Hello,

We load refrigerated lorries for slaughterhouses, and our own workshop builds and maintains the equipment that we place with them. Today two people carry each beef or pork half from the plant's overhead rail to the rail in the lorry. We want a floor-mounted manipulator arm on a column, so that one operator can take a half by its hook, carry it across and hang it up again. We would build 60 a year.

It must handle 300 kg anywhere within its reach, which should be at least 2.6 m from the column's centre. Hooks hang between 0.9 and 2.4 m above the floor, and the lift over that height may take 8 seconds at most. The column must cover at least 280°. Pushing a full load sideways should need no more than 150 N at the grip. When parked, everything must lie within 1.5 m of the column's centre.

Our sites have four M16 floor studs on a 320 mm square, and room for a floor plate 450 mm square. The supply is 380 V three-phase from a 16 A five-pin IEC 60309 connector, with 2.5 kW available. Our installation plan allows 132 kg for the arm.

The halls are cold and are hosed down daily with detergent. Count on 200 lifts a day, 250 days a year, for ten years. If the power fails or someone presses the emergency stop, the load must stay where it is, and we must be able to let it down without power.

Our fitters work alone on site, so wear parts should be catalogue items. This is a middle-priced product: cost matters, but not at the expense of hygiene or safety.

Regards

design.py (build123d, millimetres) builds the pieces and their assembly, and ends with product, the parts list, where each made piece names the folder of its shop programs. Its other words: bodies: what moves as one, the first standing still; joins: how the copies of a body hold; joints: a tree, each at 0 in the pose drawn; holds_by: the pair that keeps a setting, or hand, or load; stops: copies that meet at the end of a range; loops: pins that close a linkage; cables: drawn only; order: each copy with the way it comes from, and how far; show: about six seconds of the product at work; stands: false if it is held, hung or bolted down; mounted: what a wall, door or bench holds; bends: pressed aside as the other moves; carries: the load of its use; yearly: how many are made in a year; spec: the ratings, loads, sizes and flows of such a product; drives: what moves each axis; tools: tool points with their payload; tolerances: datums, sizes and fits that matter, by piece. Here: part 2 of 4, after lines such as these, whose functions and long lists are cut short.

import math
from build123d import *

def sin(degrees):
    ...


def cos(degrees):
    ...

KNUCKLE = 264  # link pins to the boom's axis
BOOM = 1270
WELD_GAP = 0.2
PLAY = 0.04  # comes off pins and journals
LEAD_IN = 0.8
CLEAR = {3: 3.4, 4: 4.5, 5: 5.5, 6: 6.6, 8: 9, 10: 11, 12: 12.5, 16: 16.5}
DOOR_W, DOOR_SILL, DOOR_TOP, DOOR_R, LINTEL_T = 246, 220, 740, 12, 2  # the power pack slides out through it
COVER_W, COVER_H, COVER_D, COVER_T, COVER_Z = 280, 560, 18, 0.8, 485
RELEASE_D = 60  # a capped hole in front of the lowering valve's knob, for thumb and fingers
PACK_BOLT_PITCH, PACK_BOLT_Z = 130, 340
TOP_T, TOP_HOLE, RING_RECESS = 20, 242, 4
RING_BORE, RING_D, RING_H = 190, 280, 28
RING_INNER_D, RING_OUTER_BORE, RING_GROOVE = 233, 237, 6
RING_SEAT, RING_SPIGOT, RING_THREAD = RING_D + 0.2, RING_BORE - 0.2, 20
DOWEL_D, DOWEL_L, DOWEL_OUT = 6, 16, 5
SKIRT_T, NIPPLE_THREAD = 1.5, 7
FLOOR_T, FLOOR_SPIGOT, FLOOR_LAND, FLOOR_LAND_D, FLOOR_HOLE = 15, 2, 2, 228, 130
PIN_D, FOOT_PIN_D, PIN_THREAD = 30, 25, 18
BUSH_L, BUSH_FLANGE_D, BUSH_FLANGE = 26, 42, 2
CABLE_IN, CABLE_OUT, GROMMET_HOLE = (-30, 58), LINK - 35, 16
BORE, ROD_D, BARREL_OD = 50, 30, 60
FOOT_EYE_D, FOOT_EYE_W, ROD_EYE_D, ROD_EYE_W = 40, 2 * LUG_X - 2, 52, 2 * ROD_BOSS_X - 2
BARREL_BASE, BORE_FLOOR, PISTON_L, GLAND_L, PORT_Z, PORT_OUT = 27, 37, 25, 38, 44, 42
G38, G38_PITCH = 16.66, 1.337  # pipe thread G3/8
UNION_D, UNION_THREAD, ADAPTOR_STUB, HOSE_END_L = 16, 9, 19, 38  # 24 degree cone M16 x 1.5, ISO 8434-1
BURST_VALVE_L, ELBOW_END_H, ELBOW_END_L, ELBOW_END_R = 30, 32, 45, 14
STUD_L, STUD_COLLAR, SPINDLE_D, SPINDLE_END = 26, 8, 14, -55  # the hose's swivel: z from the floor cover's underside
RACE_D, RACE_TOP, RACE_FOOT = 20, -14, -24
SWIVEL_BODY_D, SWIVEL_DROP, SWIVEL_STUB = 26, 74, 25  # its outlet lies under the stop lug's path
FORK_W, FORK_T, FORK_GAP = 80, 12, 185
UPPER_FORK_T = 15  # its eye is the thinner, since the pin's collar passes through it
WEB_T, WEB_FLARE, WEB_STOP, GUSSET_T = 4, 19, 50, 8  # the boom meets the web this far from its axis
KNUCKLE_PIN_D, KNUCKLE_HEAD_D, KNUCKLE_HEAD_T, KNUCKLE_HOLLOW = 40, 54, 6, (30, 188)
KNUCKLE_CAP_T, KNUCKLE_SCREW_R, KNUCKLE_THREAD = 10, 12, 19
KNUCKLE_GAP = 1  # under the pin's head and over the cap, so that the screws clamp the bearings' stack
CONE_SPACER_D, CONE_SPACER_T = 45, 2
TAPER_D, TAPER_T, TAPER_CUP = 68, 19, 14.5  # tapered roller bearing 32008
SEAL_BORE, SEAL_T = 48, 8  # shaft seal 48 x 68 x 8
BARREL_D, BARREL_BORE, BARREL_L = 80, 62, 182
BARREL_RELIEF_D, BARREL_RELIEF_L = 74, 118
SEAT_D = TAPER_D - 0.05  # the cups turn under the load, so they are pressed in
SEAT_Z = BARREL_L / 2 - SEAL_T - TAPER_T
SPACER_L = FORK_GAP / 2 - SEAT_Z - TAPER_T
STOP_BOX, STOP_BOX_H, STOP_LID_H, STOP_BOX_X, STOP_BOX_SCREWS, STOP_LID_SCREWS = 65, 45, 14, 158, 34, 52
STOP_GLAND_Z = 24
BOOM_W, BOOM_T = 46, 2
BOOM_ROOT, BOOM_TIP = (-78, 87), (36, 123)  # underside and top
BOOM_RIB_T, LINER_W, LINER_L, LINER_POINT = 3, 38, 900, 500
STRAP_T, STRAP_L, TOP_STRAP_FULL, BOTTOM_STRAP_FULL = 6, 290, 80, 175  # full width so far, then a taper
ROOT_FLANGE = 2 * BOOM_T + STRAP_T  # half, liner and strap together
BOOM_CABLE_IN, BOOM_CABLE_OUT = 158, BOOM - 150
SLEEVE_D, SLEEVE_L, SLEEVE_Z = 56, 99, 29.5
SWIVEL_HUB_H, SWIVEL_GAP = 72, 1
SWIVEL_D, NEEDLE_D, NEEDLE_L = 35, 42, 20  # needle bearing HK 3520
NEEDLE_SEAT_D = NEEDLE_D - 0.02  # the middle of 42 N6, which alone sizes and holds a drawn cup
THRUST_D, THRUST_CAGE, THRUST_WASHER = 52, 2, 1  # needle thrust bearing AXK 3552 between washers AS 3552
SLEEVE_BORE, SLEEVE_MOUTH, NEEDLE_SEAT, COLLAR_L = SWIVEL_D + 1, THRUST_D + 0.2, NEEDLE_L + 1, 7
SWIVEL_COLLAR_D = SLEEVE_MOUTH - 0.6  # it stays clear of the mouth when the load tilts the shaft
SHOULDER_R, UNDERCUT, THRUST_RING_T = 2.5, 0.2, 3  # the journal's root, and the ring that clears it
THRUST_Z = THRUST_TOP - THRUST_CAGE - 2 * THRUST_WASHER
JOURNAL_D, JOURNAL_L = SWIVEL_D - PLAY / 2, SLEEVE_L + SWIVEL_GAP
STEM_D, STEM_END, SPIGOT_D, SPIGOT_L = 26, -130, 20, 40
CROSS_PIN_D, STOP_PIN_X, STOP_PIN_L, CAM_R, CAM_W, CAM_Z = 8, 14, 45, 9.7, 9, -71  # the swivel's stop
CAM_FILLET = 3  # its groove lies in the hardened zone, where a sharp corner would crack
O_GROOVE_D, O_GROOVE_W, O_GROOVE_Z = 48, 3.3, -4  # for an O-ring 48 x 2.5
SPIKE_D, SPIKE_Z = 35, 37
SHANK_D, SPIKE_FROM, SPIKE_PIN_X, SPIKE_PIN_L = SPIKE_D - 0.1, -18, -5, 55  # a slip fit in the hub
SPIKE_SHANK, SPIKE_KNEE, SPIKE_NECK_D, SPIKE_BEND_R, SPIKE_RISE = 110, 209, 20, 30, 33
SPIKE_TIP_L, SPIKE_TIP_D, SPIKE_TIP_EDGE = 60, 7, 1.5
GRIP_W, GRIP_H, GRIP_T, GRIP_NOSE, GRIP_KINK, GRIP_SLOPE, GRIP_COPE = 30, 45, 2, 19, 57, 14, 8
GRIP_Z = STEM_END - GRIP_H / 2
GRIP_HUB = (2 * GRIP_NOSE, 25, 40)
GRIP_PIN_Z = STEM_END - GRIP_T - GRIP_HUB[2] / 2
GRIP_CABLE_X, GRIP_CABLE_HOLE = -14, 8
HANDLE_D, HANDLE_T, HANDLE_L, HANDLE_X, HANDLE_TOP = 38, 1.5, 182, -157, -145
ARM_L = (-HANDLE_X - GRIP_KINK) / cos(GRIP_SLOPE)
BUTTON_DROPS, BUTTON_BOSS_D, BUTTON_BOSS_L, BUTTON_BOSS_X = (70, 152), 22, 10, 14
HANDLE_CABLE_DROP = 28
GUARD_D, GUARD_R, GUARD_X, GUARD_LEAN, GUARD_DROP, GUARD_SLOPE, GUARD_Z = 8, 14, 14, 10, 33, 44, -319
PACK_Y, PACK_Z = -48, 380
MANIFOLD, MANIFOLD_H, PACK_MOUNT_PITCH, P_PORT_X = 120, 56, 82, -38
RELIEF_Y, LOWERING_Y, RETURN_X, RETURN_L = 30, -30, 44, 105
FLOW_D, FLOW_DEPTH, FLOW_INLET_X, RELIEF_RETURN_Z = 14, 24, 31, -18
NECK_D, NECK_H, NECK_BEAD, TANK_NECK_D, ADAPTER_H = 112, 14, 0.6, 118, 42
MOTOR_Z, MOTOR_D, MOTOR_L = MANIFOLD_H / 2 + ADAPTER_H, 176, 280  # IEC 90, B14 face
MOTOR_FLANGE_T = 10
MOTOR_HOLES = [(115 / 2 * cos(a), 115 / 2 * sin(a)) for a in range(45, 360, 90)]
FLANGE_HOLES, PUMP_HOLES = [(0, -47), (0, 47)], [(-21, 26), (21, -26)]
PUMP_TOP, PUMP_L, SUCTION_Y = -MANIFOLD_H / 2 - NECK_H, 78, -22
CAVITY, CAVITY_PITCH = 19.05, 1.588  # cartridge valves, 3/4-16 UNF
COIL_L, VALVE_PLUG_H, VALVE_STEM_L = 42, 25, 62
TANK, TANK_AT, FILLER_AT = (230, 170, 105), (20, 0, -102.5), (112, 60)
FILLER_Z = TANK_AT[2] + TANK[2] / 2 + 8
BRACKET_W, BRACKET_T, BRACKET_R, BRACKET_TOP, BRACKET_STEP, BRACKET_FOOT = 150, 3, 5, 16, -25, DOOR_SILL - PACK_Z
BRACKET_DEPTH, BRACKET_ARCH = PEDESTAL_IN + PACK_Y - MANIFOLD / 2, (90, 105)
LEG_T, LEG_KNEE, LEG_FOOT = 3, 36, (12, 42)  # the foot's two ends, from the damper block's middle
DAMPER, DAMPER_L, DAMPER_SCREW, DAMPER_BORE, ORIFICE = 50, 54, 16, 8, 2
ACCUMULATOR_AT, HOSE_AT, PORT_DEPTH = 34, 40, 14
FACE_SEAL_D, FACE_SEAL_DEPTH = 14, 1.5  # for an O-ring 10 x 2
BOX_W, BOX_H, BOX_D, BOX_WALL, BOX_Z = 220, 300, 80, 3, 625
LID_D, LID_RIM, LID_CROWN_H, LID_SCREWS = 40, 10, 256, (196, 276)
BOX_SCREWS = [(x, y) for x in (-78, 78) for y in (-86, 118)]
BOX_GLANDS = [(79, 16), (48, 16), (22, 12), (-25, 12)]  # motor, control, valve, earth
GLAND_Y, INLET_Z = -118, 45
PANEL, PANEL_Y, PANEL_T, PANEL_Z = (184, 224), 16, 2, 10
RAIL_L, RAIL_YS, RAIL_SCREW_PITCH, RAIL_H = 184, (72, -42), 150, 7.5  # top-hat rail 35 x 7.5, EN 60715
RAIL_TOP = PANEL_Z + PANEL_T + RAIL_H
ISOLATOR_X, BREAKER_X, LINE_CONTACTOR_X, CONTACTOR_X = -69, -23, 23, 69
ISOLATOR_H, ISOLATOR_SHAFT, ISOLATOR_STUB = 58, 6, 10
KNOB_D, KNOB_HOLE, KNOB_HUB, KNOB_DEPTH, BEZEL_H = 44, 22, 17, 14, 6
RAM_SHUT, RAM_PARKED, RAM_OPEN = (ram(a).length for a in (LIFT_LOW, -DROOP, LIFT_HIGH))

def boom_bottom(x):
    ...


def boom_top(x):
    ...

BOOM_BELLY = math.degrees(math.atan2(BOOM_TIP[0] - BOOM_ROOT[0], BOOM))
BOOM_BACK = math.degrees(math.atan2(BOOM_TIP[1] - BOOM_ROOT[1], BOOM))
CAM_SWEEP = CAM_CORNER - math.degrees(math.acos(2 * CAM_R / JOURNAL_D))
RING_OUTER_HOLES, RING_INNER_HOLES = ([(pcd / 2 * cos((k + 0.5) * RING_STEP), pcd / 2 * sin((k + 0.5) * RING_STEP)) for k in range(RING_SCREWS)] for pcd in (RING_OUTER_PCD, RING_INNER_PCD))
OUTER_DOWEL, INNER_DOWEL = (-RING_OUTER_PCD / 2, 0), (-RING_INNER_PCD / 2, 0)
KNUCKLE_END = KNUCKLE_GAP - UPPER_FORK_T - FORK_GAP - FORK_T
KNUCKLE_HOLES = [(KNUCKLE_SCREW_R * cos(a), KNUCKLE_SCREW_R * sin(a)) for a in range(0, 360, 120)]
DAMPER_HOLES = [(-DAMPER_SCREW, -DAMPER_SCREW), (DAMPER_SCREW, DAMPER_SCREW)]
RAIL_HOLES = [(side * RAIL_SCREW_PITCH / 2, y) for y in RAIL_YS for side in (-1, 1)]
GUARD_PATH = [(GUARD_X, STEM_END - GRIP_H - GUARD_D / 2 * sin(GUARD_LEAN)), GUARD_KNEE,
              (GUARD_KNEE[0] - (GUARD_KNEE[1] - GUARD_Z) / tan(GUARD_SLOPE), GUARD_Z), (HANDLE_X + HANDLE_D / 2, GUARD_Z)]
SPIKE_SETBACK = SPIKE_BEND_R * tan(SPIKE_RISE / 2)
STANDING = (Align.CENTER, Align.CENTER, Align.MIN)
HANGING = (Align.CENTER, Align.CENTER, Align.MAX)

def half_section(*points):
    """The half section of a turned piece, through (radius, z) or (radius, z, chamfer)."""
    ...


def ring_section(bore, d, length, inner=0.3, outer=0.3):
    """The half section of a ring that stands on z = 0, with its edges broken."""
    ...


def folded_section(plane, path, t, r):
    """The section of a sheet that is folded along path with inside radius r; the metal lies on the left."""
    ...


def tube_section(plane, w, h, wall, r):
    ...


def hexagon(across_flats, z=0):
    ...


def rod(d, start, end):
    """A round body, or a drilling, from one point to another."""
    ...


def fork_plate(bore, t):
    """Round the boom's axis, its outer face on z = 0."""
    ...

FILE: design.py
def make_lower_fork_plate():
    with BuildPart() as plate:
        add(fork_plate(KNUCKLE_PIN_D, FORK_T))
        with Locations((STOP_BOX_X - KNUCKLE, 0)), GridLocations(STOP_BOX_SCREWS, 0, 2, 1):
            Hole(4 / 2)
    return plate.part


def turned_knuckle_pin():
    """It hangs through the fork, whose top is z = 0. Its collar carries the seal's lip and bears on the upper cone. It is drilled for lightness."""
    r, collar, head, hollow = (KNUCKLE_PIN_D - PLAY / 2) / 2, (SEAL_BORE - PLAY) / 2, KNUCKLE_HEAD_D / 2, KNUCKLE_HOLLOW[0] / 2
    top, shoulder, end = KNUCKLE_GAP + KNUCKLE_HEAD_T, -UPPER_FORK_T - SPACER_L, KNUCKLE_END
    with BuildPart() as pin:
        revolve(half_section((0, end), (r, end, 1), (r, shoulder), (collar, shoulder, 0.5), (collar, KNUCKLE_GAP), (head, KNUCKLE_GAP), (head, top, 1.5),
                             (hollow, top), (hollow, top - KNUCKLE_HOLLOW[1]), (0, top - KNUCKLE_HOLLOW[1])))
    return pin.part


def make_knuckle_pin():
    with BuildPart() as pin:
        add(turned_knuckle_pin())
        add([rod(8, (x, y, KNUCKLE_END), (x, y, KNUCKLE_END + KNUCKLE_THREAD)) for x, y in KNUCKLE_HOLES], mode=Mode.SUBTRACT)
    return pin.part


def turned_knuckle_cap():
    with BuildPart() as cap:
        revolve(half_section((0, 0), (KNUCKLE_HEAD_D / 2, 0, 0.3), (KNUCKLE_HEAD_D / 2, KNUCKLE_CAP_T, 1.5), (0, KNUCKLE_CAP_T)))
    return cap.part


def make_knuckle_cap():
    """Under the fork. Its three screws pull the pin's collar, both cones and both spacers solid against the lower plate."""
    with BuildPart() as cap:
        add(turned_knuckle_cap())
        with Locations(*[(x, y, KNUCKLE_CAP_T) for x, y in KNUCKLE_HOLES]):
            CounterSinkHole(8.5 / 2, 2.24 * 8 / 2, counter_sink_angle=90)
    return cap.part


def make_knuckle_spacer():
    """Carries the lower bearing's cone and the seal's lip."""
    with BuildPart() as spacer:
        revolve(ring_section(KNUCKLE_PIN_D + 0.1, SEAL_BORE, SPACER_L, inner=0.5, outer=0.5))
    return spacer.part


def make_cone_spacer():
    """A tube between the cones, faced to the length that leaves the clamped bearings just free of play."""
    with BuildPart() as spacer:
        revolve(ring_section(CONE_SPACER_D - 2 * CONE_SPACER_T, CONE_SPACER_D, 2 * SEAT_Z))
    return spacer.part


# ================================================================ boom
def make_boom_half_left():
    """A tapered channel whose flanges are coped to the barrel and the sleeve."""
    w, flat = BOOM_W / 2, BOOM_W / 2 - 2 * BOOM_T
    reach = [[math.sqrt((d / 2 + WELD_GAP) ** 2 - y ** 2) for d in (BARREL_D, SLEEVE_D)] for y in (flat, w - BOOM_T)]
    (root, tip), (tab_root, tab_tip) = ((a, BOOM - b) for a, b in reach)
    channels = []
    for wall in (0, BOOM_T):
        with BuildPart() as channel:
            with BuildSketch(Plane.XZ):
                low = wall / cos(BOOM_BELLY)
                Polygon((0, BOOM_ROOT[0] + low), (BOOM, BOOM_TIP[0] + low), (BOOM, BOOM_TIP[1] - wall), (0, BOOM_ROOT[1] - wall), align=None)
            extrude(amount=wall - w)
            fillet(channel.edges().group_by(Axis.Y)[-1].sort_by(SortBy.LENGTH)[-2:], 2 * BOOM_T - wall)
        channels.append(channel.part)
    with BuildPart() as half:
        add(channels[0])
        add(channels[1], mode=Mode.SUBTRACT)
        with BuildSketch():
            with Locations((0, flat)):
                Rectangle(2 * root, w, align=(Align.CENTER, Align.MIN))
            with Locations((BOOM, flat)):
                Rectangle(2 * (BOOM - tip), w, align=(Align.CENTER, Align.MIN))
            Circle(BARREL_D / 2 + WELD_GAP)
            with Locations((BOOM, 0)):
                Circle(SLEEVE_D / 2 + WELD_GAP)
        extrude(amount=BARREL_L, both=True, mode=Mode.SUBTRACT)
        with BuildSketch(Plane.XZ.offset(-w)):  # the side wall reaches on to both tubes
            inset = 3 * BOOM_T
            Polygon((tab_root, boom_bottom(tab_root) + inset), (tab_tip, boom_bottom(tab_tip) + inset), (tab_tip, boom_top(tab_tip) - inset), (tab_root, boom_top(tab_root) - inset), align=None)
        extrude(amount=BOOM_T)
        with Locations(*[Plane((x, 0, boom_bottom(x)), (0, 1, 0), (sin(BOOM_BELLY), 0, -cos(BOOM_BELLY))) for x in (BOOM_CABLE_IN, BOOM_CABLE_OUT)]):
            Hole(GROMMET_HOLE / 2, 2 * BOOM_T)
    return half.part


def make_boom_half_right():
    with BuildPart() as half:
        add(make_boom_half_left())
        mirror(about=Plane.XZ, mode=Mode.REPLACE)
    return half.part


def boom_liner(gap, full=LINER_L - LINER_POINT, length=LINER_L):
    """Backs a seam inside the boom and doubles the flange at its root; it ends in a point."""
    w = LINER_W / 2
    with BuildSketch() as outline:
        Polygon((0, -w), (full, -w), (length, -3), (length, 3), (full, w), (0, w), align=None)
        Circle(BARREL_D / 2 + gap, mode=Mode.SUBTRACT)
    return outline.sketch


def make_top_liner():
    with BuildPart() as liner:
        extrude(boom_liner(WELD_GAP), -BOOM_T)
    return liner.part


def make_bottom_liner():
    """It meets the barrel at a slant. One grommet lines the cable's hole in flange, liner and strap."""
    with BuildPart() as liner:
        extrude(boom_liner(3 * WELD_GAP), BOOM_T)
        with Locations((BOOM_CABLE_IN / cos(BOOM_BELLY), 0)):
            Hole(GROMMET_HOLE / 2)
    return liner.part


def make_top_strap():
    """Lies inside the liner and thickens the boom's root. It is welded through to the barrel from both sides before the halves go on."""
    with BuildPart() as strap:
        extrude(boom_liner(0, TOP_STRAP_FULL, STRAP_L), -STRAP_T)
    return strap.part


def make_bottom_strap():
    """Like the top strap; it keeps its width past the cable's hole."""
    with BuildPart() as strap:
        extrude(boom_liner(5 * WELD_GAP, BOTTOM_STRAP_FULL, STRAP_L), STRAP_T)
        with Locations((BOOM_CABLE_IN / cos(BOOM_BELLY), 0)):
            Hole(GROMMET_HOLE / 2)
    return strap.part


def make_boom_rib():
    """Stands between the straps where the boom meets its stop."""
    low, high = boom_bottom(WEB_STOP + BOOM_RIB_T / 2) + ROOT_FLANGE / cos(BOOM_BELLY), boom_top(WEB_STOP - BOOM_RIB_T / 2) - ROOT_FLANGE / cos(BOOM_BACK)
    with BuildPart() as rib:
        with BuildSketch(Plane.YZ), Locations((0, (low + high) / 2)):
            RectangleRounded(BOOM_W - 2 * BOOM_T, high - low, 1)
            Circle(6 / 2, mode=Mode.SUBTRACT)  # vents the room behind it
        extrude(amount=BOOM_RIB_T / 2, both=True)
    return rib.part


def make_boom_barrel():
    h, seat, bore, relief, end = BARREL_L / 2, SEAT_D / 2, BARREL_BORE / 2, BARREL_RELIEF_D / 2, BARREL_RELIEF_L / 2
    half = [(BARREL_D / 2, h, 1), (seat, h, LEAD_IN), (seat, SEAT_Z), (bore, SEAT_Z), (bore, end), (relief, end)]
    with BuildPart() as barrel:
        revolve(half_section(*half, *[(r, -z, *edge) for r, z, *edge in half[::-1]]))
    return barrel.part


def turned_tip_sleeve():
    """From its top: a mouth for the O-ring and the thrust bearing, a needle bearing's seat, a thick wall for the stop pin and the other seat."""
    r, mouth, seat, bore, floor = SLEEVE_D / 2, SLEEVE_MOUTH / 2, NEEDLE_SEAT_D / 2, SLEEVE_BORE / 2, JOURNAL_L + THRUST_Z
    with BuildPart() as sleeve:
        revolve(half_section((seat, 0, LEAD_IN), (r, 0, 0.5), (r, SLEEVE_L, 0.3), (mouth, SLEEVE_L, LEAD_IN), (mouth, floor), (seat, floor, 0.5),
                             (seat, floor - NEEDLE_SEAT), (bore, floor - NEEDLE_SEAT), (bore, NEEDLE_SEAT), (seat, NEEDLE_SEAT)))
    return sleeve.part


def make_tip_sleeve():
    with BuildPart() as sleeve:
        add(turned_tip_sleeve())
        add(rod(CROSS_PIN_D, (STOP_PIN_X, -SLEEVE_D, JOURNAL_L + CAM_Z), (STOP_PIN_X, SLEEVE_D, JOURNAL_L + CAM_Z)), mode=Mode.SUBTRACT)
    return sleeve.part


# ================================================================ spike and grip
def make_swivel_shaft():
    """The needles run on its hardened journal; at 55 HRC it still bears three times their 9 kN. Its collar stands on the thrust bearing,
    and meets the journal in a radiused undercut, through which the hard skin runs on. The stop pin lies in a groove round its front, whose ends meet that pin."""
    hub, collar, r, stem, spigot = SLEEVE_D / 2, SWIVEL_COLLAR_D / 2, JOURNAL_D / 2, STEM_D / 2, (SPIGOT_D - PLAY) / 2
    end, low, high = STEM_END - SPIGOT_L, O_GROOVE_Z - O_GROOVE_W / 2, O_GROOVE_Z + O_GROOVE_W / 2
    with BuildPart() as shaft:
        revolve(half_section((0, end), (spigot, end, LEAD_IN), (spigot, STEM_END), (stem, STEM_END, 0.3), (stem, -JOURNAL_L), (r, -JOURNAL_L, 1),
                             (r, -COLLAR_L - SHOULDER_R), (r + SHOULDER_R - UNDERCUT, -COLLAR_L), (collar, -COLLAR_L, 0.3), (collar, low), (O_GROOVE_D / 2, low), (O_GROOVE_D / 2, high),
                             (collar, high), (collar, 0), (hub, 0, 0.5), (hub, SWIVEL_HUB_H, 2), (0, SWIVEL_HUB_H)))
        with Locations((0, 0, -COLLAR_L - SHOULDER_R)):
            Torus(r + SHOULDER_R - UNDERCUT, SHOULDER_R, mode=Mode.SUBTRACT)
        with BuildPart(mode=Mode.SUBTRACT) as groove:
            with BuildSketch(Plane.XY.offset(CAM_Z - CAM_W / 2)):
                with BuildLine():
                    core = CenterArc((0, 0), CAM_R, -CAM_SWEEP, 2 * CAM_SWEEP)
                    right, left = core @ 0 - core % 0 * hub, core @ 1 + core % 1 * hub
                    Polyline(core @ 1, left, (left.X, SLEEVE_D), (hub, SLEEVE_D), (hub, -SLEEVE_D), (right.X, -SLEEVE_D), right, core @ 0)
                make_face()
            extrude(amount=CAM_W)
            fillet(groove.edges().filter_by(Plane.XY), CAM_FILLET)
        with Locations(Plane((hub, 0, SPIKE_Z), z_dir=(1, 0, 0))):
            CounterSinkHole(SPIKE_D / 2, SPIKE_D / 2 + LEAD_IN, hub - SPIKE_FROM, 90)
        add([rod(CROSS_PIN_D, (x, -hub, z), (x, hub, z)) for x, z in ((0, GRIP_PIN_Z), (SPIKE_PIN_X, SPIKE_Z))], mode=Mode.SUBTRACT)
    return shaft.part


def make_thrust_ring():
    """Backs the upper thrust washer; its chamfer clears the radius at the journal's root."""
    bore, r = (SWIVEL_D + 0.1) / 2, (THRUST_D - 0.1) / 2
    with BuildPart() as ring:
        revolve(half_section((bore, 0, 0.2), (r, 0, 0.3), (r, THRUST_RING_T, 0.3), (bore, THRUST_RING_T, SHOULDER_R - UNDERCUT)))
    return ring.part


def make_spike():
    """One bar, along z from the swivel's axis: the shank, which slips into the hub and is pinned, a taper, a bend and the point."""
    r, neck, bend, point = SHANK_D / 2, SPIKE_NECK_D / 2, SPIKE_KNEE - SPIKE_SETBACK, SPIKE_TIP_L - SPIKE_SETBACK
    centre = Axis((SPIKE_BEND_R, 0, bend), (0, 1, 0))
    with BuildPart() as tip:
        revolve(half_section((0, bend), (neck, bend), (SPIKE_TIP_D / 2, bend + point, SPIKE_TIP_EDGE), (0, bend + point)))
    with BuildPart() as spike:
        revolve(half_section((0, SPIKE_FROM), (r, SPIKE_FROM, LEAD_IN), (r, SPIKE_SHANK), (neck, bend), (0, bend)))
        with BuildSketch(Plane.XY.offset(bend)):
            Circle(neck)
        revolve(axis=centre, revolution_arc=SPIKE_RISE)
        add(tip.part.rotate(centre, SPIKE_RISE))
        add(rod(CROSS_PIN_D, (0, -SPIKE_D, SPIKE_PIN_X), (0, SPIKE_D, SPIKE_PIN_X)), mode=Mode.SUBTRACT)
    return spike.part


def make_grip_neck():
    """Rectangular tube from the grip's kink forward."""
    with BuildPart() as neck:
        extrude(tube_section(Plane.YZ.offset(-GRIP_H), GRIP_W, GRIP_H, GRIP_T, GRIP_T), GRIP_H + GRIP_KINK + GRIP_NOSE)
        split(bisect_by=Plane((0, 0, 0), z_dir=(cos(GRIP_SLOPE / 2), 0, sin(GRIP_SLOPE / 2))))
        add(rod(SPIGOT_D + 0.5, (GRIP_KINK, 0, 0), (GRIP_KINK, 0, GRIP_H)), mode=Mode.SUBTRACT)
        add(rod(CLEAR[CROSS_PIN_D], (GRIP_KINK, -GRIP_W, GRIP_PIN_Z - GRIP_Z), (GRIP_KINK, GRIP_W, GRIP_PIN_Z - GRIP_Z)), mode=Mode.SUBTRACT)
    return neck.part


def make_grip_arm():
    """Rectangular tube from the kink back to the handle, to which it is coped."""
    upright = Vector(sin(GRIP_SLOPE), 0, cos(GRIP_SLOPE)) * GRIP_H
    with BuildPart() as arm:
        extrude(tube_section(Plane.YZ.offset(-ARM_L), GRIP_W, GRIP_H, GRIP_T, GRIP_T), ARM_L + GRIP_H)
        split(bisect_by=Plane((0, 0, 0), z_dir=(-cos(GRIP_SLOPE / 2), 0, sin(GRIP_SLOPE / 2))))
        split(bisect_by=Plane((-ARM_L + (HANDLE_D / 2 - GRIP_COPE) / cos(GRIP_SLOPE), 0, 0), z_dir=(cos(GRIP_SLOPE), 0, -sin(GRIP_SLOPE))))
        add(rod(HANDLE_D + WELD_GAP, Vector(-ARM_L, 0, 0) - upright, Vector(-ARM_L, 0, 0) + upright), mode=Mode.SUBTRACT)
        add(rod(GRIP_CABLE_HOLE, (GRIP_CABLE_X, 0, 0), (GRIP_CABLE_X, 0, GRIP_H)), mode=Mode.SUBTRACT)
    return arm.part


def make_grip_hub():
    """Flat bar, welded into the neck's mouth and pinned to the swivel's spigot."""
    with BuildPart() as hub:
        Box(*GRIP_HUB)
        Hole(SPIGOT_D / 2)
        add(rod(CROSS_PIN_D, (0, -GRIP_W, 0), (0, GRIP_W, 0)), mode=Mode.SUBTRACT)
    return hub.part


def make_handle():
    with BuildPart() as handle:
        with BuildSketch():
            Circle(HANDLE_D / 2)
            Circle(HANDLE_D / 2 - HANDLE_T, mode=Mode.SUBTRACT)
        extrude(amount=-HANDLE_L)
        for d, drop in ((GRIP_CABLE_HOLE, HANDLE_CABLE_DROP), *((BUTTON_BOSS_D + WELD_GAP, drop) for drop in BUTTON_DROPS)):
            add(rod(d, (0, 0, -drop), (HANDLE_D, 0, -drop)), mode=Mode.SUBTRACT)
    return handle.part


def make_button_boss():
    """Tapped M16 x 1 for a 16 mm push button."""
    with BuildPart() as boss:
        revolve(half_section((8, 0), (BUTTON_BOSS_D / 2, 0, 0.5), (BUTTON_BOSS_D / 2, BUTTON_BOSS_L, 0.5), (8, BUTTON_BOSS_L)))
    return boss.part


def make_guard():
    with BuildPart() as guard:
        with BuildLine() as path:
            FilletPolyline(*[(x, 0, z) for x, z in GUARD_PATH], radius=GUARD_R)
        line = path.wire()
        with BuildSketch(Plane(line @ 0, z_dir=line % 0)):
            Circle(GUARD_D / 2)
        sweep(path=line)
    return guard.part


# ================================================================ hydraulics and electrics that the maker makes
def make_pack_bracket():
    """A Z that is screwed to the manifold, whose face is y = 0, on the bench. Its two legs reach down the pedestal's front wall, and are the pack's front feet."""
    path = [(BRACKET_T - BRACKET_DEPTH, BRACKET_FOOT), (BRACKET_T - BRACKET_DEPTH, BRACKET_STEP), (0, BRACKET_STEP), (0, BRACKET_TOP)]
    with BuildPart() as bracket:
        extrude(folded_section(Plane.YZ, path, BRACKET_T, BRACKET_R), BRACKET_W / 2, both=True)
        with BuildSketch(Plane.XZ), GridLocations(PACK_MOUNT_PITCH, 0, 2, 1):
            Circle(CLEAR[10] / 2)
        extrude(amount=BRACKET_T, mode=Mode.SUBTRACT)
        with BuildSketch(Plane.XZ.offset(BRACKET_DEPTH)):
            with Locations((0, PACK_BOLT_Z - PACK_Z)), GridLocations(PACK_BOLT_PITCH, 0, 2, 1):
                Circle(CLEAR[8] / 2)
            with Locations((0, BRACKET_FOOT)):
                RectangleRounded(BRACKET_ARCH[0], 2 * BRACKET_ARCH[1], 20)
        extrude(amount=-BRACKET_T, mode=Mode.SUBTRACT)
    return bracket.part


def make_pack_leg():
    """The pack's third foot, behind the tank. It lies under the damper block's screws; y points down."""
    h, foot = DAMPER / 2, PACK_Z - DOOR_SILL
    with BuildPart() as leg:
        with BuildSketch() as outline:
            Polygon((-h, -h), (h, -h), (h, LEG_KNEE), (LEG_FOOT[1], foot), (LEG_FOOT[0], foot), (-h, h), align=None)
            fillet(outline.vertices(), 3)
            with Locations(*DAMPER_HOLES):
                Circle(CLEAR[6] / 2, mode=Mode.SUBTRACT)
        extrude(amount=LEG_T)
    return leg.part


def make_damper_block():
    """Leads the manifold's pressure port to the hose (G3/8), and through an orifice to the accumulator (M18 x 1.5)."""
    h = DAMPER / 2
    with BuildPart() as block:
        Box(DAMPER, DAMPER, DAMPER_L, align=STANDING)
        with Locations(*DAMPER_HOLES):
            Hole(CLEAR[6] / 2)
        add([rod(FACE_SEAL_D, (0, 0, 0), (0, 0, FACE_SEAL_DEPTH)),
             rod(DAMPER_BORE, (0, 0, 0), (0, 0, HOSE_AT + DAMPER_BORE / 2 + 1)),
             rod(G38, (0, -h, HOSE_AT), (0, PORT_DEPTH - h, HOSE_AT)),
             rod(6, (0, -h, HOSE_AT), (0, 0, HOSE_AT)),
             rod(18, (h, 0, ACCUMULATOR_AT), (h - PORT_DEPTH, 0, ACCUMULATOR_AT)),
             rod(ORIFICE, (h, 0, ACCUMULATOR_AT), (0, 0, ACCUMULATOR_AT))], mode=Mode.SUBTRACT)
    return block.part


def make_mounting_plate():
    with BuildPart() as plate:
        with BuildSketch():
            with Locations((0, PANEL_Y)):
                RectangleRounded(*PANEL, 5)
            with Locations(*BOX_SCREWS):
                Circle(CLEAR[6] / 2, mode=Mode.SUBTRACT)
            with Locations(*RAIL_HOLES):
                Circle(CLEAR[4] / 2, mode=Mode.SUBTRACT)
        extrude(amount=PANEL_T)
    return plate.part


# ================================================================ bought: bearings and seals
def make_slew_outer_ring():
    r, h = RING_OUTER_BORE / 2, RING_H / 2
    with BuildPart() as ring:
        revolve(half_section((r, 0), (RING_D / 2, 0, 0.6), (RING_D / 2, RING_H, 0.6), (r, RING_H), (r, h + RING_GROOVE), (r + RING_GROOVE, h), (r, h - RING_GROOVE)))
        with Locations(*RING_OUTER_HOLES):
            Cylinder(10 / 2, RING_THREAD, align=STANDING, mode=Mode.SUBTRACT)
        with Locations(OUTER_DOWEL):
            Cylinder((DOWEL_D + 0.1) / 2, DOWEL_OUT + 2, align=STANDING, mode=Mode.SUBTRACT)
        add([rod(6, (0, RING_D / 2, h), (0, RING_D / 2 - NIPPLE_THREAD, h)), rod(2, (0, RING_D / 2, h), (0, r, h))], mode=Mode.SUBTRACT)
    return ring.part


def make_slew_inner_ring():
    r, h, ridge = RING_INNER_D / 2, RING_H / 2, RING_OUTER_BORE / 2 + RING_GROOVE - 0.05
    with BuildPart() as ring:
        revolve(half_section((RING_BORE / 2, 0, 0.6), (r, 0), (r, h - ridge + r), (ridge, h), (r, h + ridge - r), (r, RING_H), (RING_BORE / 2, RING_H, 0.6)))
        with Locations(*[(x, y, RING_H) for x, y in RING_INNER_HOLES]):
            Hole(10 / 2, RING_THREAD)
        with Locations((*INNER_DOWEL, RING_H)):
            Hole((DOWEL_D + 0.1) / 2, DOWEL_OUT + 2)
    return ring.part


def make_ring_skirt():
    """Bonded round the outer ring: its foot covers the seat's crevice, and its lip wipes the head's floor."""
    r, foot, top, bore, floor = RING_D / 2, RING_RECESS, RING_H + FLOOR_LAND / 2, RING_OUTER_BORE / 2, RING_H + FLOOR_LAND + 0.2
    with BuildPart() as skirt:
        revolve(half_section((r, foot), (r + 4, foot), (r + 4, foot + 1), (r + SKIRT_T, foot + 3), (r + SKIRT_T, top, 1), (bore + 0.5, top),
                             (bore - 1.5, floor), (bore - 2.7, floor), (bore, RING_H), (r, RING_H)))
        add(rod(9, (0, r - 2, RING_H / 2), (0, r + 4, RING_H / 2)), mode=Mode.SUBTRACT)
    return skirt.part


def make_grease_nipple():
    """DIN 71412 A."""
    with BuildPart() as nipple:
        revolve(half_section((0, -5.5), (3, -5.5, 0.5), (3, 3), (2.2, 5), (3.25, 7.5), (2, 9.5), (0, 9.5)))
        extrude(hexagon(7), 3)
    return nipple.part


def make_plug(d, length):
    """A dowel or a buffer, with its edges broken."""
    with BuildPart() as plug:
        revolve(half_section((0, 0), (d / 2, 0, 0.5), (d / 2, length, 0.5), (0, length)))
    return plug.part


def make_bush(bore, flange_d, length, tight):
    """Flanged bush, ISO 3547: the flange stands on z = 0."""
    r, outer, end = bore / 2, (bore + 4 + tight) / 2, BUSH_FLANGE - length
    with BuildPart() as bush:
        revolve(half_section((r, end, 0.3), (outer, end, 0.6), (outer, 0), (flange_d / 2, 0), (flange_d / 2, BUSH_FLANGE), (r, BUSH_FLANGE, 1)))
    return bush.part


def make_bearing_cup():
    with BuildPart() as cup:
        revolve(half_section((28.5, 0), (TAPER_D / 2, 0, 1), (TAPER_D / 2, TAPER_CUP, 0.3), (32, TAPER_CUP)))
    return cup.part


def make_bearing_cone():
    """With its rollers and cage."""
    r = KNUCKLE_PIN_D / 2
    with BuildPart() as cone:
        revolve(half_section((r, 0, 0.5), (23.5, 0), (23.5, 1), (28.7, 1), (31.96, TAPER_CUP), (27, 16), (27, TAPER_T), (r, TAPER_T, 1)))
    return cone.part

def make_knuckle_seal():
    r, lip = (TAPER_D + 0.25) / 2, (SEAL_BORE - 0.6) / 2
    with BuildPart() as seal:
        revolve(half_section((lip, 1.5), (lip + 2, 0.5), (lip + 2.5, 5), (r - 1.5, 5), (r - 1.5, 0), (r, 0, 0.4), (r, SEAL_T), (lip + 1, SEAL_T)))
    return seal.part


def make_o_ring(bore, cord):
    with BuildPart() as ring:
        Torus((bore + cord) / 2, cord / 2)
    return ring.part


# ================================================================ bought: cylinder and hose fittings
def make_cylinder_barrel():
    """Bushed eye, base, honed tube, and gland with wiper and breather."""
    gland = BORE_FLOOR + PISTON_L + RAM_OPEN - RAM_SHUT
    top, r = gland + GLAND_L, BARREL_OD / 2
    with BuildPart() as barrel:
        revolve(half_section((0, BARREL_BASE), (r, BARREL_BASE, 2), (r, top, 3), (ROD_D / 2, top), (ROD_D / 2, gland), (BORE / 2, gland), (BORE / 2, BORE_FLOOR), (0, BORE_FLOOR)))
        with BuildSketch(Plane.XZ):
            Circle(FOOT_EYE_D / 2)
            Rectangle(FOOT_PIN_D, BARREL_BASE + 1, align=(Align.CENTER, Align.MIN))
            Circle(FOOT_PIN_D / 2, mode=Mode.SUBTRACT)
        extrude(amount=FOOT_EYE_W / 2, both=True)
        add(rod(26, (0, BORE / 2 + 0.5, PORT_Z), (0, PORT_OUT, PORT_Z)))
        add([rod(G38, (0, PORT_OUT - 13, PORT_Z), (0, PORT_OUT, PORT_Z)), rod(6, (0, PORT_OUT - 12, PORT_Z - 3), (0, 10, BORE_FLOOR - 2))], mode=Mode.SUBTRACT)
    return barrel.part


def make_cylinder_rod():
    """Bushed eye, chromed rod and piston."""
    end, r, piston = BORE_FLOOR - RAM_SHUT, (ROD_D - PLAY) / 2, (BORE - 2 * PLAY) / 2
    groove = [(piston, end + 8), (piston - 1, end + 8), (piston - 1, end + 15), (piston, end + 15)]
    with BuildPart() as ram_rod:
        revolve(half_section((0, end), (piston, end, 1), *groove, (piston, end + PISTON_L, 1), (r, end + PISTON_L), (r, 6 - ROD_EYE_D / 2), (0, 6 - ROD_EYE_D / 2)))
        with BuildSketch(Plane.XZ):
            Circle(ROD_EYE_D / 2)
            Circle(PIN_D / 2, mode=Mode.SUBTRACT)
        extrude(amount=ROD_EYE_W / 2, both=True)
    return ram_rod.part


def make_burst_valve():
    with BuildPart() as valve:
        revolve(half_section((0, -11), (G38 / 2, -11, 0.8), (G38 / 2, 5), (UNION_D / 2, 5), (UNION_D / 2, BURST_VALVE_L, 0.8), (0, BURST_VALVE_L)))
        extrude(hexagon(22), BURST_VALVE_L - 12)
        Hole(3.5)
    return valve.part


def make_swivel_stud():
    """The half of the hose's swivel that turns with the head: a bulkhead stud on the spindle."""
    spindle, race = (SPINDLE_D - PLAY) / 2, (RACE_D - PLAY) / 2
    with BuildPart() as stud:
        revolve(half_section((0, SPINDLE_END), (spindle, SPINDLE_END, 0.5), (spindle, RACE_FOOT), (race, RACE_FOOT), (race, RACE_TOP), (spindle, RACE_TOP),
                             (spindle, -1), (UNION_D / 2, -1), (UNION_D / 2, STUD_L, 0.8), (0, STUD_L)))
        extrude(hexagon(22), -STUD_COLLAR)
        Hole(3.5)
    return stud.part


def make_hose_swivel():
    """The swivel's housing, a right-angled elbow. It hangs on the spindle, and the supply hose keeps it from turning."""
    r, top, knee = SWIVEL_BODY_D / 2, -STUD_COLLAR - 0.5, (0, 0, -SWIVEL_DROP)
    with BuildPart() as housing:
        revolve(half_section((0, -SWIVEL_DROP - 10), (r - 2, -SWIVEL_DROP - 10, 2), (r - 2, SPINDLE_END - 6), (r, SPINDLE_END - 4), (r, top, 1),
                             (SPINDLE_D / 2, top), (SPINDLE_D / 2, SPINDLE_END), (0, SPINDLE_END)))
        add(rod(UNION_D, knee, (SWIVEL_STUB, 0, -SWIVEL_DROP)))
        add([rod(7, (0, 0, -SWIVEL_DROP - 4), (0, 0, top)), rod(6.5, knee, (SWIVEL_STUB, 0, -SWIVEL_DROP)), rod(RACE_D, (0, 0, RACE_FOOT), (0, 0, RACE_TOP + PLAY))], mode=Mode.SUBTRACT)
    return housing.part


def make_hose_fitting():
    """A straight adaptor from G3/8 to the hose's union."""
    with BuildPart() as fitting:
        revolve(half_section((0, -10), (G38 / 2, -10, 0.8), (G38 / 2, 5), (UNION_D / 2, 5), (UNION_D / 2, ADAPTOR_STUB, 0.8), (0, ADAPTOR_STUB)))
        extrude(hexagon(22), 7)
        Hole(3.5)
    return fitting.part


def make_hose_end():
    """A swivel nut, whose mouth is z = 0, and the ferrule that is crimped on the hose."""
    with BuildPart() as end:
        revolve(half_section((0, 0), (6, 0), (6, 17), (9, 17), (9, HOSE_END_L, 1), (0, HOSE_END_L)))
        extrude(hexagon(19), 15)
        Hole(3.5)
        Cylinder(UNION_D / 2, UNION_THREAD, align=STANDING, mode=Mode.SUBTRACT)
    return end.part


def make_elbow_end():
    """A hose end with a right-angled bend, which is clocked before its swivel nut is done up."""
    with BuildPart() as end:
        extrude(hexagon(19), 15)
        add(rod(18, (ELBOW_END_L - 21, 0, ELBOW_END_H), (ELBOW_END_L, 0, ELBOW_END_H)))
        with BuildLine() as path:
            FilletPolyline((0, 0, 0), (0, 0, ELBOW_END_H), (ELBOW_END_L, 0, ELBOW_END_H), radius=ELBOW_END_R)
        for d, mode in ((10, Mode.ADD), (7, Mode.SUBTRACT)):
            with BuildSketch():
                Circle(d / 2)
            sweep(path=path.wire(), mode=mode)
        Cylinder(UNION_D / 2, UNION_THREAD, align=STANDING, mode=Mode.SUBTRACT)
    return end.part


def make_accumulator():
    with BuildPart() as vessel:
        with Locations((0, 0, 12)):
            Cylinder(32, 66, align=STANDING)
        fillet(vessel.edges().filter_by(GeomType.CIRCLE), 24)
        extrude(hexagon(27), 16)
        add([rod(18, (0, 0, -11), (0, 0, 0)), rod(16, (0, 0, 75), (0, 0, 91))])
        with Locations((0, 0, 45)):
            Sphere(26.5, mode=Mode.SUBTRACT)
        add(rod(8, (0, 0, -11), (0, 0, 45)), mode=Mode.SUBTRACT)
    return vessel.part


# ================================================================ bought: power pack
def make_manifold():
    """Each cartridge shuts a drilling with its nose and opens to the room round it. The tank snaps over the bead on the neck."""
    h, r, low = MANIFOLD / 2, NECK_D / 2, PUMP_TOP
    with BuildPart() as manifold:
        Box(MANIFOLD, MANIFOLD, MANIFOLD_H)
        revolve(half_section((0, low), (r - 0.5, low), (r + NECK_BEAD, low + 4), (r + NECK_BEAD, low + 5), (r, low + 5), (r, 0), (0, 0)))
        Hole(21)
        add([rod(6, (0, RELIEF_Y, low), (0, RELIEF_Y, 0)), rod(7, (-h, RELIEF_Y, 0), (h, RELIEF_Y, 0)),  # pump to check and relief valve
             rod(8, (P_PORT_X, h, 0), (P_PORT_X, LOWERING_Y, 0)), rod(7, (P_PORT_X, LOWERING_Y, 0), (h, LOWERING_Y, 0)),  # pressure port to lowering valve
             rod(5, (FLOW_INLET_X, LOWERING_Y, 0), (FLOW_INLET_X, 3, 0)), rod(4, (FLOW_INLET_X, 0, 0), (h, 0, 0)),  # lowering valve to the flow valve's nose
             rod(8, (RETURN_X, 0, 0), (RETURN_X, 0, low)),  # the flow valve's side to the tank
             rod(6, (RETURN_X, RELIEF_Y, 0), (RETURN_X, RELIEF_Y, RELIEF_RETURN_Z - 4)),  # relief valve to the tank, below the flow valve
             rod(5, (RETURN_X, RELIEF_Y, RELIEF_RETURN_Z), (RETURN_X, 0, RELIEF_RETURN_Z))], mode=Mode.SUBTRACT)
        add([rod(CAVITY, (h, y, 0), (h - 32, y, 0)) for y in (RELIEF_Y, LOWERING_Y)], mode=Mode.SUBTRACT)
        add([rod(CAVITY, (-h, RELIEF_Y, 0), (32 - h, RELIEF_Y, 0)), rod(FLOW_D, (h, 0, 0), (h - FLOW_DEPTH, 0, 0))], mode=Mode.SUBTRACT)
        add([rod(12, (RETURN_X, 0, low), (RETURN_X, 0, low + 12)), *[rod(8, (x, y, low), (x, y, low + 16)) for x, y in PUMP_HOLES]], mode=Mode.SUBTRACT)
        with Locations(*FLANGE_HOLES):
            Hole(CLEAR[8] / 2)
        add([rod(10, (x, -h, 0), (x, 17 - h, 0)) for x in (-PACK_MOUNT_PITCH / 2, PACK_MOUNT_PITCH / 2)], mode=Mode.SUBTRACT)
        add([rod(6, (P_PORT_X + x, h, -y), (P_PORT_X + x, h - 19, -y)) for x, y in DAMPER_HOLES], mode=Mode.SUBTRACT)
    return manifold.part


def make_cartridge(d, depth, flats, stem_d, stem_l):
    """A screw-in valve: thread and nose below z = 0, hexagon and stem above."""
    with BuildPart() as valve:
        extrude(hexagon(flats), 9)
        revolve(half_section((0, -depth), (d / 2 - 3, -depth, 1), (d / 2 - 3, -10), (d / 2, -10), (d / 2, 0), (stem_d / 2, 0), (stem_d / 2, stem_l, 1), (0, stem_l)))
    return valve.part


def make_lowering_valve():
    """The knob on its stem opens it by hand, to let a load down without power."""
    with BuildPart() as valve:
        add(make_cartridge(CAVITY, 32, 22, 12, VALVE_STEM_L))
        revolve(half_section((0, VALVE_STEM_L), (3, VALVE_STEM_L), (3, VALVE_STEM_L + 3), (4.5, VALVE_STEM_L + 3), (4.5, VALVE_STEM_L + 12, 1), (0, VALVE_STEM_L + 12)))
    return valve.part


def make_valve_coil():
    with BuildPart() as coil:
        Box(38, 36, COIL_L, align=STANDING)
        fillet(coil.edges().filter_by(Axis.Z), 6)
        Hole(12.2 / 2)
        add(rod(3, (19, 0, COIL_L / 2), (11, 0, COIL_L / 2)), mode=Mode.SUBTRACT)
    return coil.part


def make_valve_plug():
    """Keyed plug EN 175301-803 A, with a rectifier."""
    with BuildPart() as plug:
        Box(28, 28, VALVE_PLUG_H, align=STANDING)
        fillet(plug.edges().filter_by(Axis.Z), 3)
        add(rod(17, (0, 0, 14), (0, 30, 14)))
        Hole(CLEAR[3] / 2)
    return plug.part


def make_motor_flange():
    with BuildPart() as flange:
        with BuildSketch():
            SlotOverall(NECK_D, 80, rotation=90)
        extrude(amount=ADAPTER_H)
        revolve(half_section((0, ADAPTER_H - MOTOR_FLANGE_T), (70, ADAPTER_H - MOTOR_FLANGE_T, 1), (70, ADAPTER_H), (0, ADAPTER_H)))
        with Locations((0, 0, ADAPTER_H)):
            CounterBoreHole(28, 95 / 2, 3.5)
        with Locations(*MOTOR_HOLES):
            Hole(CLEAR[8] / 2)
        add([rod(8, (x, y, 0), (x, y, 16)) for x, y in FLANGE_HOLES], mode=Mode.SUBTRACT)
    return flange.part


def make_pump_motor():
    """Flange, finned frame with the stator, fan cowl and terminal box."""
    r, cowl = MOTOR_D / 2, 200
    with BuildPart() as motor:
        revolve(half_section((13, -3), (47.5, -3), (47.5, 0), (70, 0), (70, 16), (76, 28), (76, cowl), (r, cowl), (r, MOTOR_L, 14), (0, MOTOR_L),
                             (0, MOTOR_L - 2), (r - 2, MOTOR_L - 2, 13), (r - 2, cowl + 4), (13, cowl + 4), (13, cowl - 5), (26, cowl - 5), (26, cowl - 20),
                             (66, cowl - 20), (66, 160), (43, 160), (43, 50), (66, 50), (66, 34), (26, 34), (26, 12), (13, 12)))
        with BuildSketch(Plane.XY.offset(32)), PolarLocations(r - 7, 24):
            Rectangle(14, 3)
        extrude(amount=cowl - 32)
        with BuildSketch(Plane.XY.offset(MOTOR_L)), GridLocations(14, 0, 7, 1):
            SlotOverall(90, 8, rotation=90)
        extrude(amount=-2, mode=Mode.SUBTRACT)
        with BuildSketch(Plane.YZ.offset(70)), Locations((0, 85)):
            RectangleRounded(88, 88, 8)
        extrude(amount=58)
        add(rod(22, (106, 0, 85), (106, -62, 85)))
        add([rod(8, (x, y, 0), (x, y, 13)) for x, y in MOTOR_HOLES], mode=Mode.SUBTRACT)
    return motor.part


def make_motor_rotor():
    """Shaft, cage rotor and fan."""
    with BuildPart() as rotor:
        revolve(half_section((0, -50), (12, -50, 1), (12, 0), (12.5, 0), (12.5, 27), (15, 27), (15, 50), (42.5, 50), (42.5, 160), (15, 160), (15, 180), (12.5, 180),
                             (12.5, 222), (72, 222), (72, 225), (12.5, 225), (12.5, 250), (0, 250)))
        with BuildSketch(Plane.XY.offset(225)), PolarLocations(45, 7):
            Rectangle(50, 2)
        extrude(amount=30)
    return rotor.part


def make_ring(bore, d, length):
    with BuildPart() as ring:
        revolve(ring_section(bore, d, length))
    return ring.part


def make_pump_coupling():
    with BuildPart() as coupling:
        revolve(half_section((5.99, 0), (18, 0, 1), (18, 70, 1), (11.99, 70), (11.99, 35), (5.99, 35)))
    return coupling.part


def make_pump_shaft():
    with BuildPart() as shaft:
        revolve(half_section((0, 0), (6, 0, 0.6), (6, 75, 0.6), (0, 75)))
    return shaft.part


def make_gear_pump():
    with BuildPart() as pump:
        with BuildSketch():
            RectangleRounded(68, 78, 16)
        extrude(amount=-PUMP_L)
        add(rod(42, (0, 0, 0), (0, 0, 6)))
        add(rod(12 + PLAY, (0, 0, -20), (0, 0, 6)), mode=Mode.SUBTRACT)
        with Locations(*PUMP_HOLES):
            Hole(CLEAR[8] / 2)
        add([rod(30, (x, 0, -50), (x, 0, -25)) for x in (-13, 13)], mode=Mode.SUBTRACT)  # the two gears' chamber
        add([rod(6, (0, RELIEF_Y, 0), (0, RELIEF_Y, -40)), rod(7, (0, RELIEF_Y + 4, -38), (0, SUCTION_Y, -38)),
             rod(12, (0, SUCTION_Y, -PUMP_L), (0, SUCTION_Y, -30)), rod(G38, (0, SUCTION_Y, -PUMP_L), (0, SUCTION_Y, 12 - PUMP_L))], mode=Mode.SUBTRACT)
    return pump.part


def make_strainer():
    """With its suction pipe."""
    with BuildPart() as strainer:
        revolve(half_section((6, 10), (6, -17), (29, -23), (29, -27), (31, -27), (31, -21), (10, -15), (10, 0), (G38 / 2, 0), (G38 / 2, 10)))
    return strainer.part


def make_oil_tank():
    shoulder = TANK_AT[2] + TANK[2] / 2
    with BuildPart() as room, Locations(TANK_AT):
        Box(*(size - 5 for size in TANK))
        fillet(room.edges(), 12.5)
    with BuildPart() as tank:
        with Locations(TANK_AT):
            Box(*TANK)
        fillet(tank.edges(), 15)
        add([rod(TANK_NECK_D, (0, 0, shoulder - 1), (0, 0, -MANIFOLD_H / 2)), rod(24, (*FILLER_AT, shoulder - 4), (*FILLER_AT, FILLER_Z))])
        add([room.part, rod(NECK_D, (0, 0, shoulder - 5), (0, 0, 0)), rod(18, (*FILLER_AT, shoulder - 8), (*FILLER_AT, 0))], mode=Mode.SUBTRACT)
        add(rod(NECK_D + 2 * NECK_BEAD, (0, 0, shoulder - 5), (0, 0, PUMP_TOP + 5)), mode=Mode.SUBTRACT)
    return tank.part


def make_tank_clip():
    """A worm-drive band round the tank's neck."""
    r = TANK_NECK_D / 2
    with BuildPart() as clip:
        revolve(half_section((r, 0), (r + 0.8, 0), (r + 0.8, 12), (r, 12)))
        with Locations((0, r + 0.4, 0)):
            Box(22, 10, 12, align=(Align.CENTER, Align.MIN, Align.MIN))
    return clip.part


def make_filler_cap():
    with BuildPart() as cap:
        revolve(half_section((0, -8), (9, -8), (9, 0), (18, 0, 1), (18, 18, 3), (0, 18)))
    return cap.part


# ================================================================ bought: enclosures and switchgear
def make_control_box():
    with BuildPart() as box:
        with BuildSketch():
            RectangleRounded(BOX_W, BOX_H, 10)
        extrude(amount=BOX_D)
        with BuildSketch(Plane.XY.offset(BOX_WALL)):
            RectangleRounded(BOX_W - 2 * BOX_WALL, BOX_H - 2 * BOX_WALL, 7)
            with GridLocations(*LID_SCREWS, 2, 2):
                RectangleRounded(20, 20, 4, mode=Mode.SUBTRACT)
        extrude(amount=BOX_D, mode=Mode.SUBTRACT)
        with Locations(*BOX_SCREWS):
            Cylinder(8, PANEL_Z, align=STANDING)
            Hole(CLEAR[6] / 2)
        with Locations((0, 0, BOX_D)), GridLocations(*LID_SCREWS, 2, 2):
            Hole(5 / 2, 16)
        for x, d in BOX_GLANDS:
            with Locations((x, GLAND_Y)):
                Cylinder(d / 2 + 3, 6, align=STANDING)
                Hole(d / 2)
        add(rod(32, (0, -BOX_H, INLET_Z), (0, 10 - BOX_H / 2, INLET_Z)), mode=Mode.SUBTRACT)
    return box.part


def make_box_lid():
    """A flat rim with the screws, and a raised crown between them."""
    with BuildPart() as lid:
        with BuildSketch():
            RectangleRounded(BOX_W, BOX_H, 10)
        extrude(amount=LID_RIM)
        with BuildSketch():
            RectangleRounded(BOX_W, LID_CROWN_H, 10)
        extrude(amount=LID_D)
        fillet(lid.edges().group_by(Axis.Z)[-1], 5)
        with BuildSketch():
            RectangleRounded(BOX_W - 2 * BOX_WALL, LID_CROWN_H - 2 * BOX_WALL, 7)
        extrude(amount=LID_D - BOX_WALL, mode=Mode.SUBTRACT)
        with GridLocations(*LID_SCREWS, 2, 2):
            Hole(CLEAR[5] / 2)
        with Locations((ISOLATOR_X, RAIL_YS[0])):
            Hole(KNOB_HOLE / 2)
    return lid.part


def make_mains_inlet():
    """Keyed appliance inlet IEC 60309, 16 A, five poles."""
    with BuildPart() as inlet:
        revolve(half_section((0, -13), (16, -13), (16, 0), (31, 0, 2), (31, 30), (28, 32), (28, 70), (25, 70), (25, 34), (0, 34)))
        with Locations((0, 0, 34)), PolarLocations(13.25, 5):
            Cylinder(2.5, 32, align=STANDING)
        with Locations((28, 0, 34)):
            Box(7, 6, 36, align=STANDING)
    return inlet.part


def make_din_rail():
    with BuildPart() as rail:
        path = [(-17.5, RAIL_H - 1), (-13.5, RAIL_H - 1), (-13.5, 0), (13.5, 0), (13.5, RAIL_H - 1), (17.5, RAIL_H - 1)]
        extrude(folded_section(Plane.YZ, path, 1, 0.3), RAIL_L / 2, both=True)
        with GridLocations(RAIL_SCREW_PITCH, 0, 2, 1):
            Hole(CLEAR[4] / 2)
    return rail.part


def make_module(width, length, height, poles):
    """Switchgear that clips over the rail, whose top is z = 0: a stepped case with a row of terminal screws on each shoulder."""
    step, hook = 0.75 * height, [(17.5, 0), (17.5, -1), (16.8, -1), (17.8, -3), (length / 2, -3)]
    half = [*hook, (length / 2, step), (length / 2 - 14, step), (length / 2 - 14, height)]
    with BuildPart() as module:
        with BuildSketch(Plane.YZ):
            Polygon(*half, *[(-y, z) for y, z in half[::-1]], align=None)
        extrude(amount=width / 2, both=True)
        with Locations((0, 0, step)), GridLocations(width / poles, length - 14, poles, 2):
            Hole(min(3, width / poles / 3), 4)
    return module.part


def make_isolator():
    with BuildPart() as isolator:
        add(make_module(45, 80, ISOLATOR_H, 3))
        with Locations((0, 0, ISOLATOR_H)):
            Hole(ISOLATOR_STUB / 2, ISOLATOR_STUB)
    return isolator.part


def make_isolator_shaft():
    """Its square reaches up into the handle on the lid."""
    with BuildPart() as shaft:
        Cylinder((ISOLATOR_STUB - PLAY) / 2, ISOLATOR_STUB, align=HANGING)
        Box(ISOLATOR_SHAFT, ISOLATOR_SHAFT, BOX_D + LID_D - RAIL_TOP - ISOLATOR_H, align=STANDING)
    return shaft.part


def make_isolator_bezel():
    with BuildPart() as bezel:
        revolve(half_section((KNOB_HUB / 2, -KNOB_DEPTH), (KNOB_HOLE / 2, -KNOB_DEPTH), (KNOB_HOLE / 2, 0), (KNOB_D / 2, 0), (KNOB_D / 2, BEZEL_H, 1.5), (KNOB_HUB / 2, BEZEL_H)))
    return bezel.part


def make_isolator_handle():
    """It is sealed in its bezel and stays on the lid; the shaft slips into its funnelled socket as the lid goes on."""
    with BuildPart() as handle:
        with BuildSketch(Plane.XY.offset(BEZEL_H)):
            SlotOverall(KNOB_D - 6, 10, rotation=90)
        extrude(amount=16, taper=4)
        add(rod(KNOB_HUB - PLAY, (0, 0, -KNOB_DEPTH), (0, 0, BEZEL_H + 1)))
        with Locations((0, 0, -KNOB_DEPTH)):
            Box(ISOLATOR_SHAFT + 0.2, ISOLATOR_SHAFT + 0.2, KNOB_DEPTH + 3, align=STANDING, mode=Mode.SUBTRACT)
            Cone(7.5, 3, 5, align=STANDING, mode=Mode.SUBTRACT)
    return handle.part


def make_stop_box():
    with BuildPart() as box:
        with BuildSketch():
            RectangleRounded(STOP_BOX, STOP_BOX, 6)
        extrude(amount=STOP_BOX_H)
        with BuildSketch(Plane.XY.offset(BOX_WALL)):
            Rectangle(STOP_BOX - 2 * BOX_WALL, STOP_BOX - 2 * BOX_WALL)
            with GridLocations(STOP_LID_SCREWS, STOP_LID_SCREWS, 2, 2):
                Circle(5.5, mode=Mode.SUBTRACT)
        extrude(amount=STOP_BOX_H, mode=Mode.SUBTRACT)
        with Locations((0, 0, STOP_BOX_H)), GridLocations(STOP_LID_SCREWS, STOP_LID_SCREWS, 2, 2):
            Hole(4 / 2, 14)
        with GridLocations(STOP_BOX_SCREWS, 0, 2, 1):
            Hole(CLEAR[4] / 2)
        add(rod(16, (-STOP_BOX, 0, STOP_GLAND_Z), (STOP_BOX, 0, STOP_GLAND_Z)), mode=Mode.SUBTRACT)
    return box.part


def make_stop_lid():
    with BuildPart() as lid:
        with BuildSketch():
            RectangleRounded(STOP_BOX, STOP_BOX, 6)
        extrude(amount=STOP_LID_H)
        fillet(lid.edges().group_by(Axis.Z)[-1], 2)
        Cylinder(26, STOP_LID_H - BOX_WALL, align=STANDING, mode=Mode.SUBTRACT)
        Hole(22 / 2)
        with GridLocations(STOP_LID_SCREWS, STOP_LID_SCREWS, 2, 2):
            Hole(CLEAR[4] / 2)
    return lid.part


def make_stop_button():
    """Latching mushroom button for a 22 mm hole, with its contact block."""
    with BuildPart() as button:
        revolve(half_section((0, -14), (11, -14), (11, 0), (15, 0), (15, 10, 2), (11, 10), (11, 20), (20, 22), (20, 26), (16, 30), (8, 32.5), (0, 33)))
        with Locations((0, 0, -14)):
            Box(16, 14, 30, align=HANGING)
    return button.part


def make_grip_button():
    with BuildPart() as button:
        revolve(half_section((0, -28), (6.5, -28), (6.5, -12), (8, -12), (8, 0), (10, 0), (10, 2.5, 0.8), (7, 2.5), (6.5, 6), (4, 7.5), (0, 8)))
    return button.part


def make_tube_plug(d, bore, high):
    r = bore / 2
    with BuildPart() as plug:
        revolve(half_section((0, 1), (r - 2.5, 1), (r - 2.5, -10), (r + 0.02, -10, 1), (r + 0.02, 0), (d / 2, 0), (d / 2, high, 1.5), (0, high)))
    return plug.part


def make_grommet(hole, bore, sheet):
    """Its groove takes the sheet below z = 0."""
    r, lip = hole / 2, hole / 2 + min(0.08 * hole, 1.5)
    with BuildPart() as grommet:
        revolve(half_section((bore / 2, -sheet - 2), (r - 0.5, -sheet - 2), (lip, -sheet - 0.4), (lip, -sheet), (r, -sheet), (r, 0), (lip + 1, 0), (lip + 1, 2, 1), (bore / 2, 2)))
    return grommet.part


def make_release_cap():
    """A blind grommet with a grip; it is pulled out of the service cover by hand to reach the lowering valve's knob."""
    with BuildPart() as cap:
        add(make_grommet(RELEASE_D, 0, COVER_T))
        revolve(half_section((0, 1), (6, 1), (6, 9), (9, 12), (9, 18, 2), (0, 18)))
    return cap.part


def make_boom_socket():
    """Keyed M12 socket that snaps into a 16 mm hole."""
    r = GROMMET_HOLE / 2
    with BuildPart() as socket:
        revolve(half_section((0, -16), (r - 1.5, -16), (r + 0.4, -2.6), (r + 0.4, -2), (r, -2), (r, 0), (r + 2, 0), (r + 2, 2), (6, 2), (6, -8), (0, -8)))
    return socket.part


def make_boom_plug():
    """The coiled lead's angled M12 plug."""
    with BuildPart() as plug:
        revolve(half_section((0, -6), (6, -6), (6, 2), (7.5, 2), (7.5, 20, 2), (0, 20)))
        add(rod(10, (0, 0, 13), (0, 18, 13)))
    return plug.part


def make_earth_lug():
    with BuildPart() as lug:
        with BuildSketch():
            Circle(6)
            Rectangle(6, 20, align=(Align.CENTER, Align.MIN))
            Circle(3.2, mode=Mode.SUBTRACT)
        extrude(amount=1)
        add(rod(6, (0, 11, 3.2), (0, 22, 3.2)))
    return lug.part


# ================================================================ bought: fasteners
def make_cap_screw(d, length):
    """ISO 4762."""
    head = {3: 5.5, 4: 7, 5: 8.5, 6: 10, 8: 13, 10: 16}[d] / 2
    with BuildPart() as screw:
        revolve(half_section((0, -length), (d / 2, -length, 0.5), (d / 2, 0), (head, 0), (head, d, d / 10), (0, d)))
        extrude(hexagon(0.78 * d, d), -0.55 * d, mode=Mode.SUBTRACT)
    return screw.part


def make_button_screw(d, length):
    """ISO 7380."""
    head, high = {4: 7.6, 5: 9.5, 6: 10.5, 8: 14}[d] / 2, 0.55 * d
    with BuildPart() as screw:
        revolve(half_section((0, -length), (d / 2, -length, 0.5), (d / 2, 0), (head, 0), (head, 0.15 * high), (0.9 * head, 0.4 * high), (0.68 * head, 0.76 * high), (0.45 * head, high), (0, high)))
        extrude(hexagon(0.62 * d, high), -0.6 * high, mode=Mode.SUBTRACT)
    return screw.part


def make_sunk_screw(d, length):
    """ISO 10642."""
    with BuildPart() as screw:
        revolve(half_section((0, -length), (d / 2, -length, 0.8), (d / 2, -0.62 * d), (1.12 * d, 0), (0, 0)))
        extrude(hexagon(0.62 * d), -0.44 * d, mode=Mode.SUBTRACT)
    return screw.part


def make_hexagon_screw(d, length, flats, high):
    """ISO 4017."""
    with BuildPart() as screw:
        revolve(half_section((0, -length), (d / 2, -length, 0.6), (d / 2, 0), (0, 0)))
        extrude(hexagon(flats), high)
    return screw.part


def make_spring_pin(d, length):
    """ISO 8752, as it sits in its hole; its slit faces +x."""
    with BuildPart() as pin:
        revolve(ring_section(d - 3, d + 0.06, length, outer=1))
        Box(d, 1, length, align=(Align.MIN, Align.CENTER, Align.MIN), mode=Mode.SUBTRACT)
    return pin.part


def make_set_screw(d, length):
    """ISO 4026."""
    with BuildPart() as screw:
        revolve(half_section((0, -length), (d / 2, -length, 0.3), (d / 2, 0), (0, 0)))
        extrude(hexagon(d / 2), -0.39 * length, mode=Mode.SUBTRACT)
    return screw.part


def make_nut(d, flats, height, collar=0):
    """ISO 4032, or ISO 7040 with its collar."""
    with BuildPart() as nut:
        extrude(hexagon(flats), height)
        if collar:
            Cylinder(0.47 * flats, height + collar, align=STANDING)
        Hole(d / 2)
    return nut.part
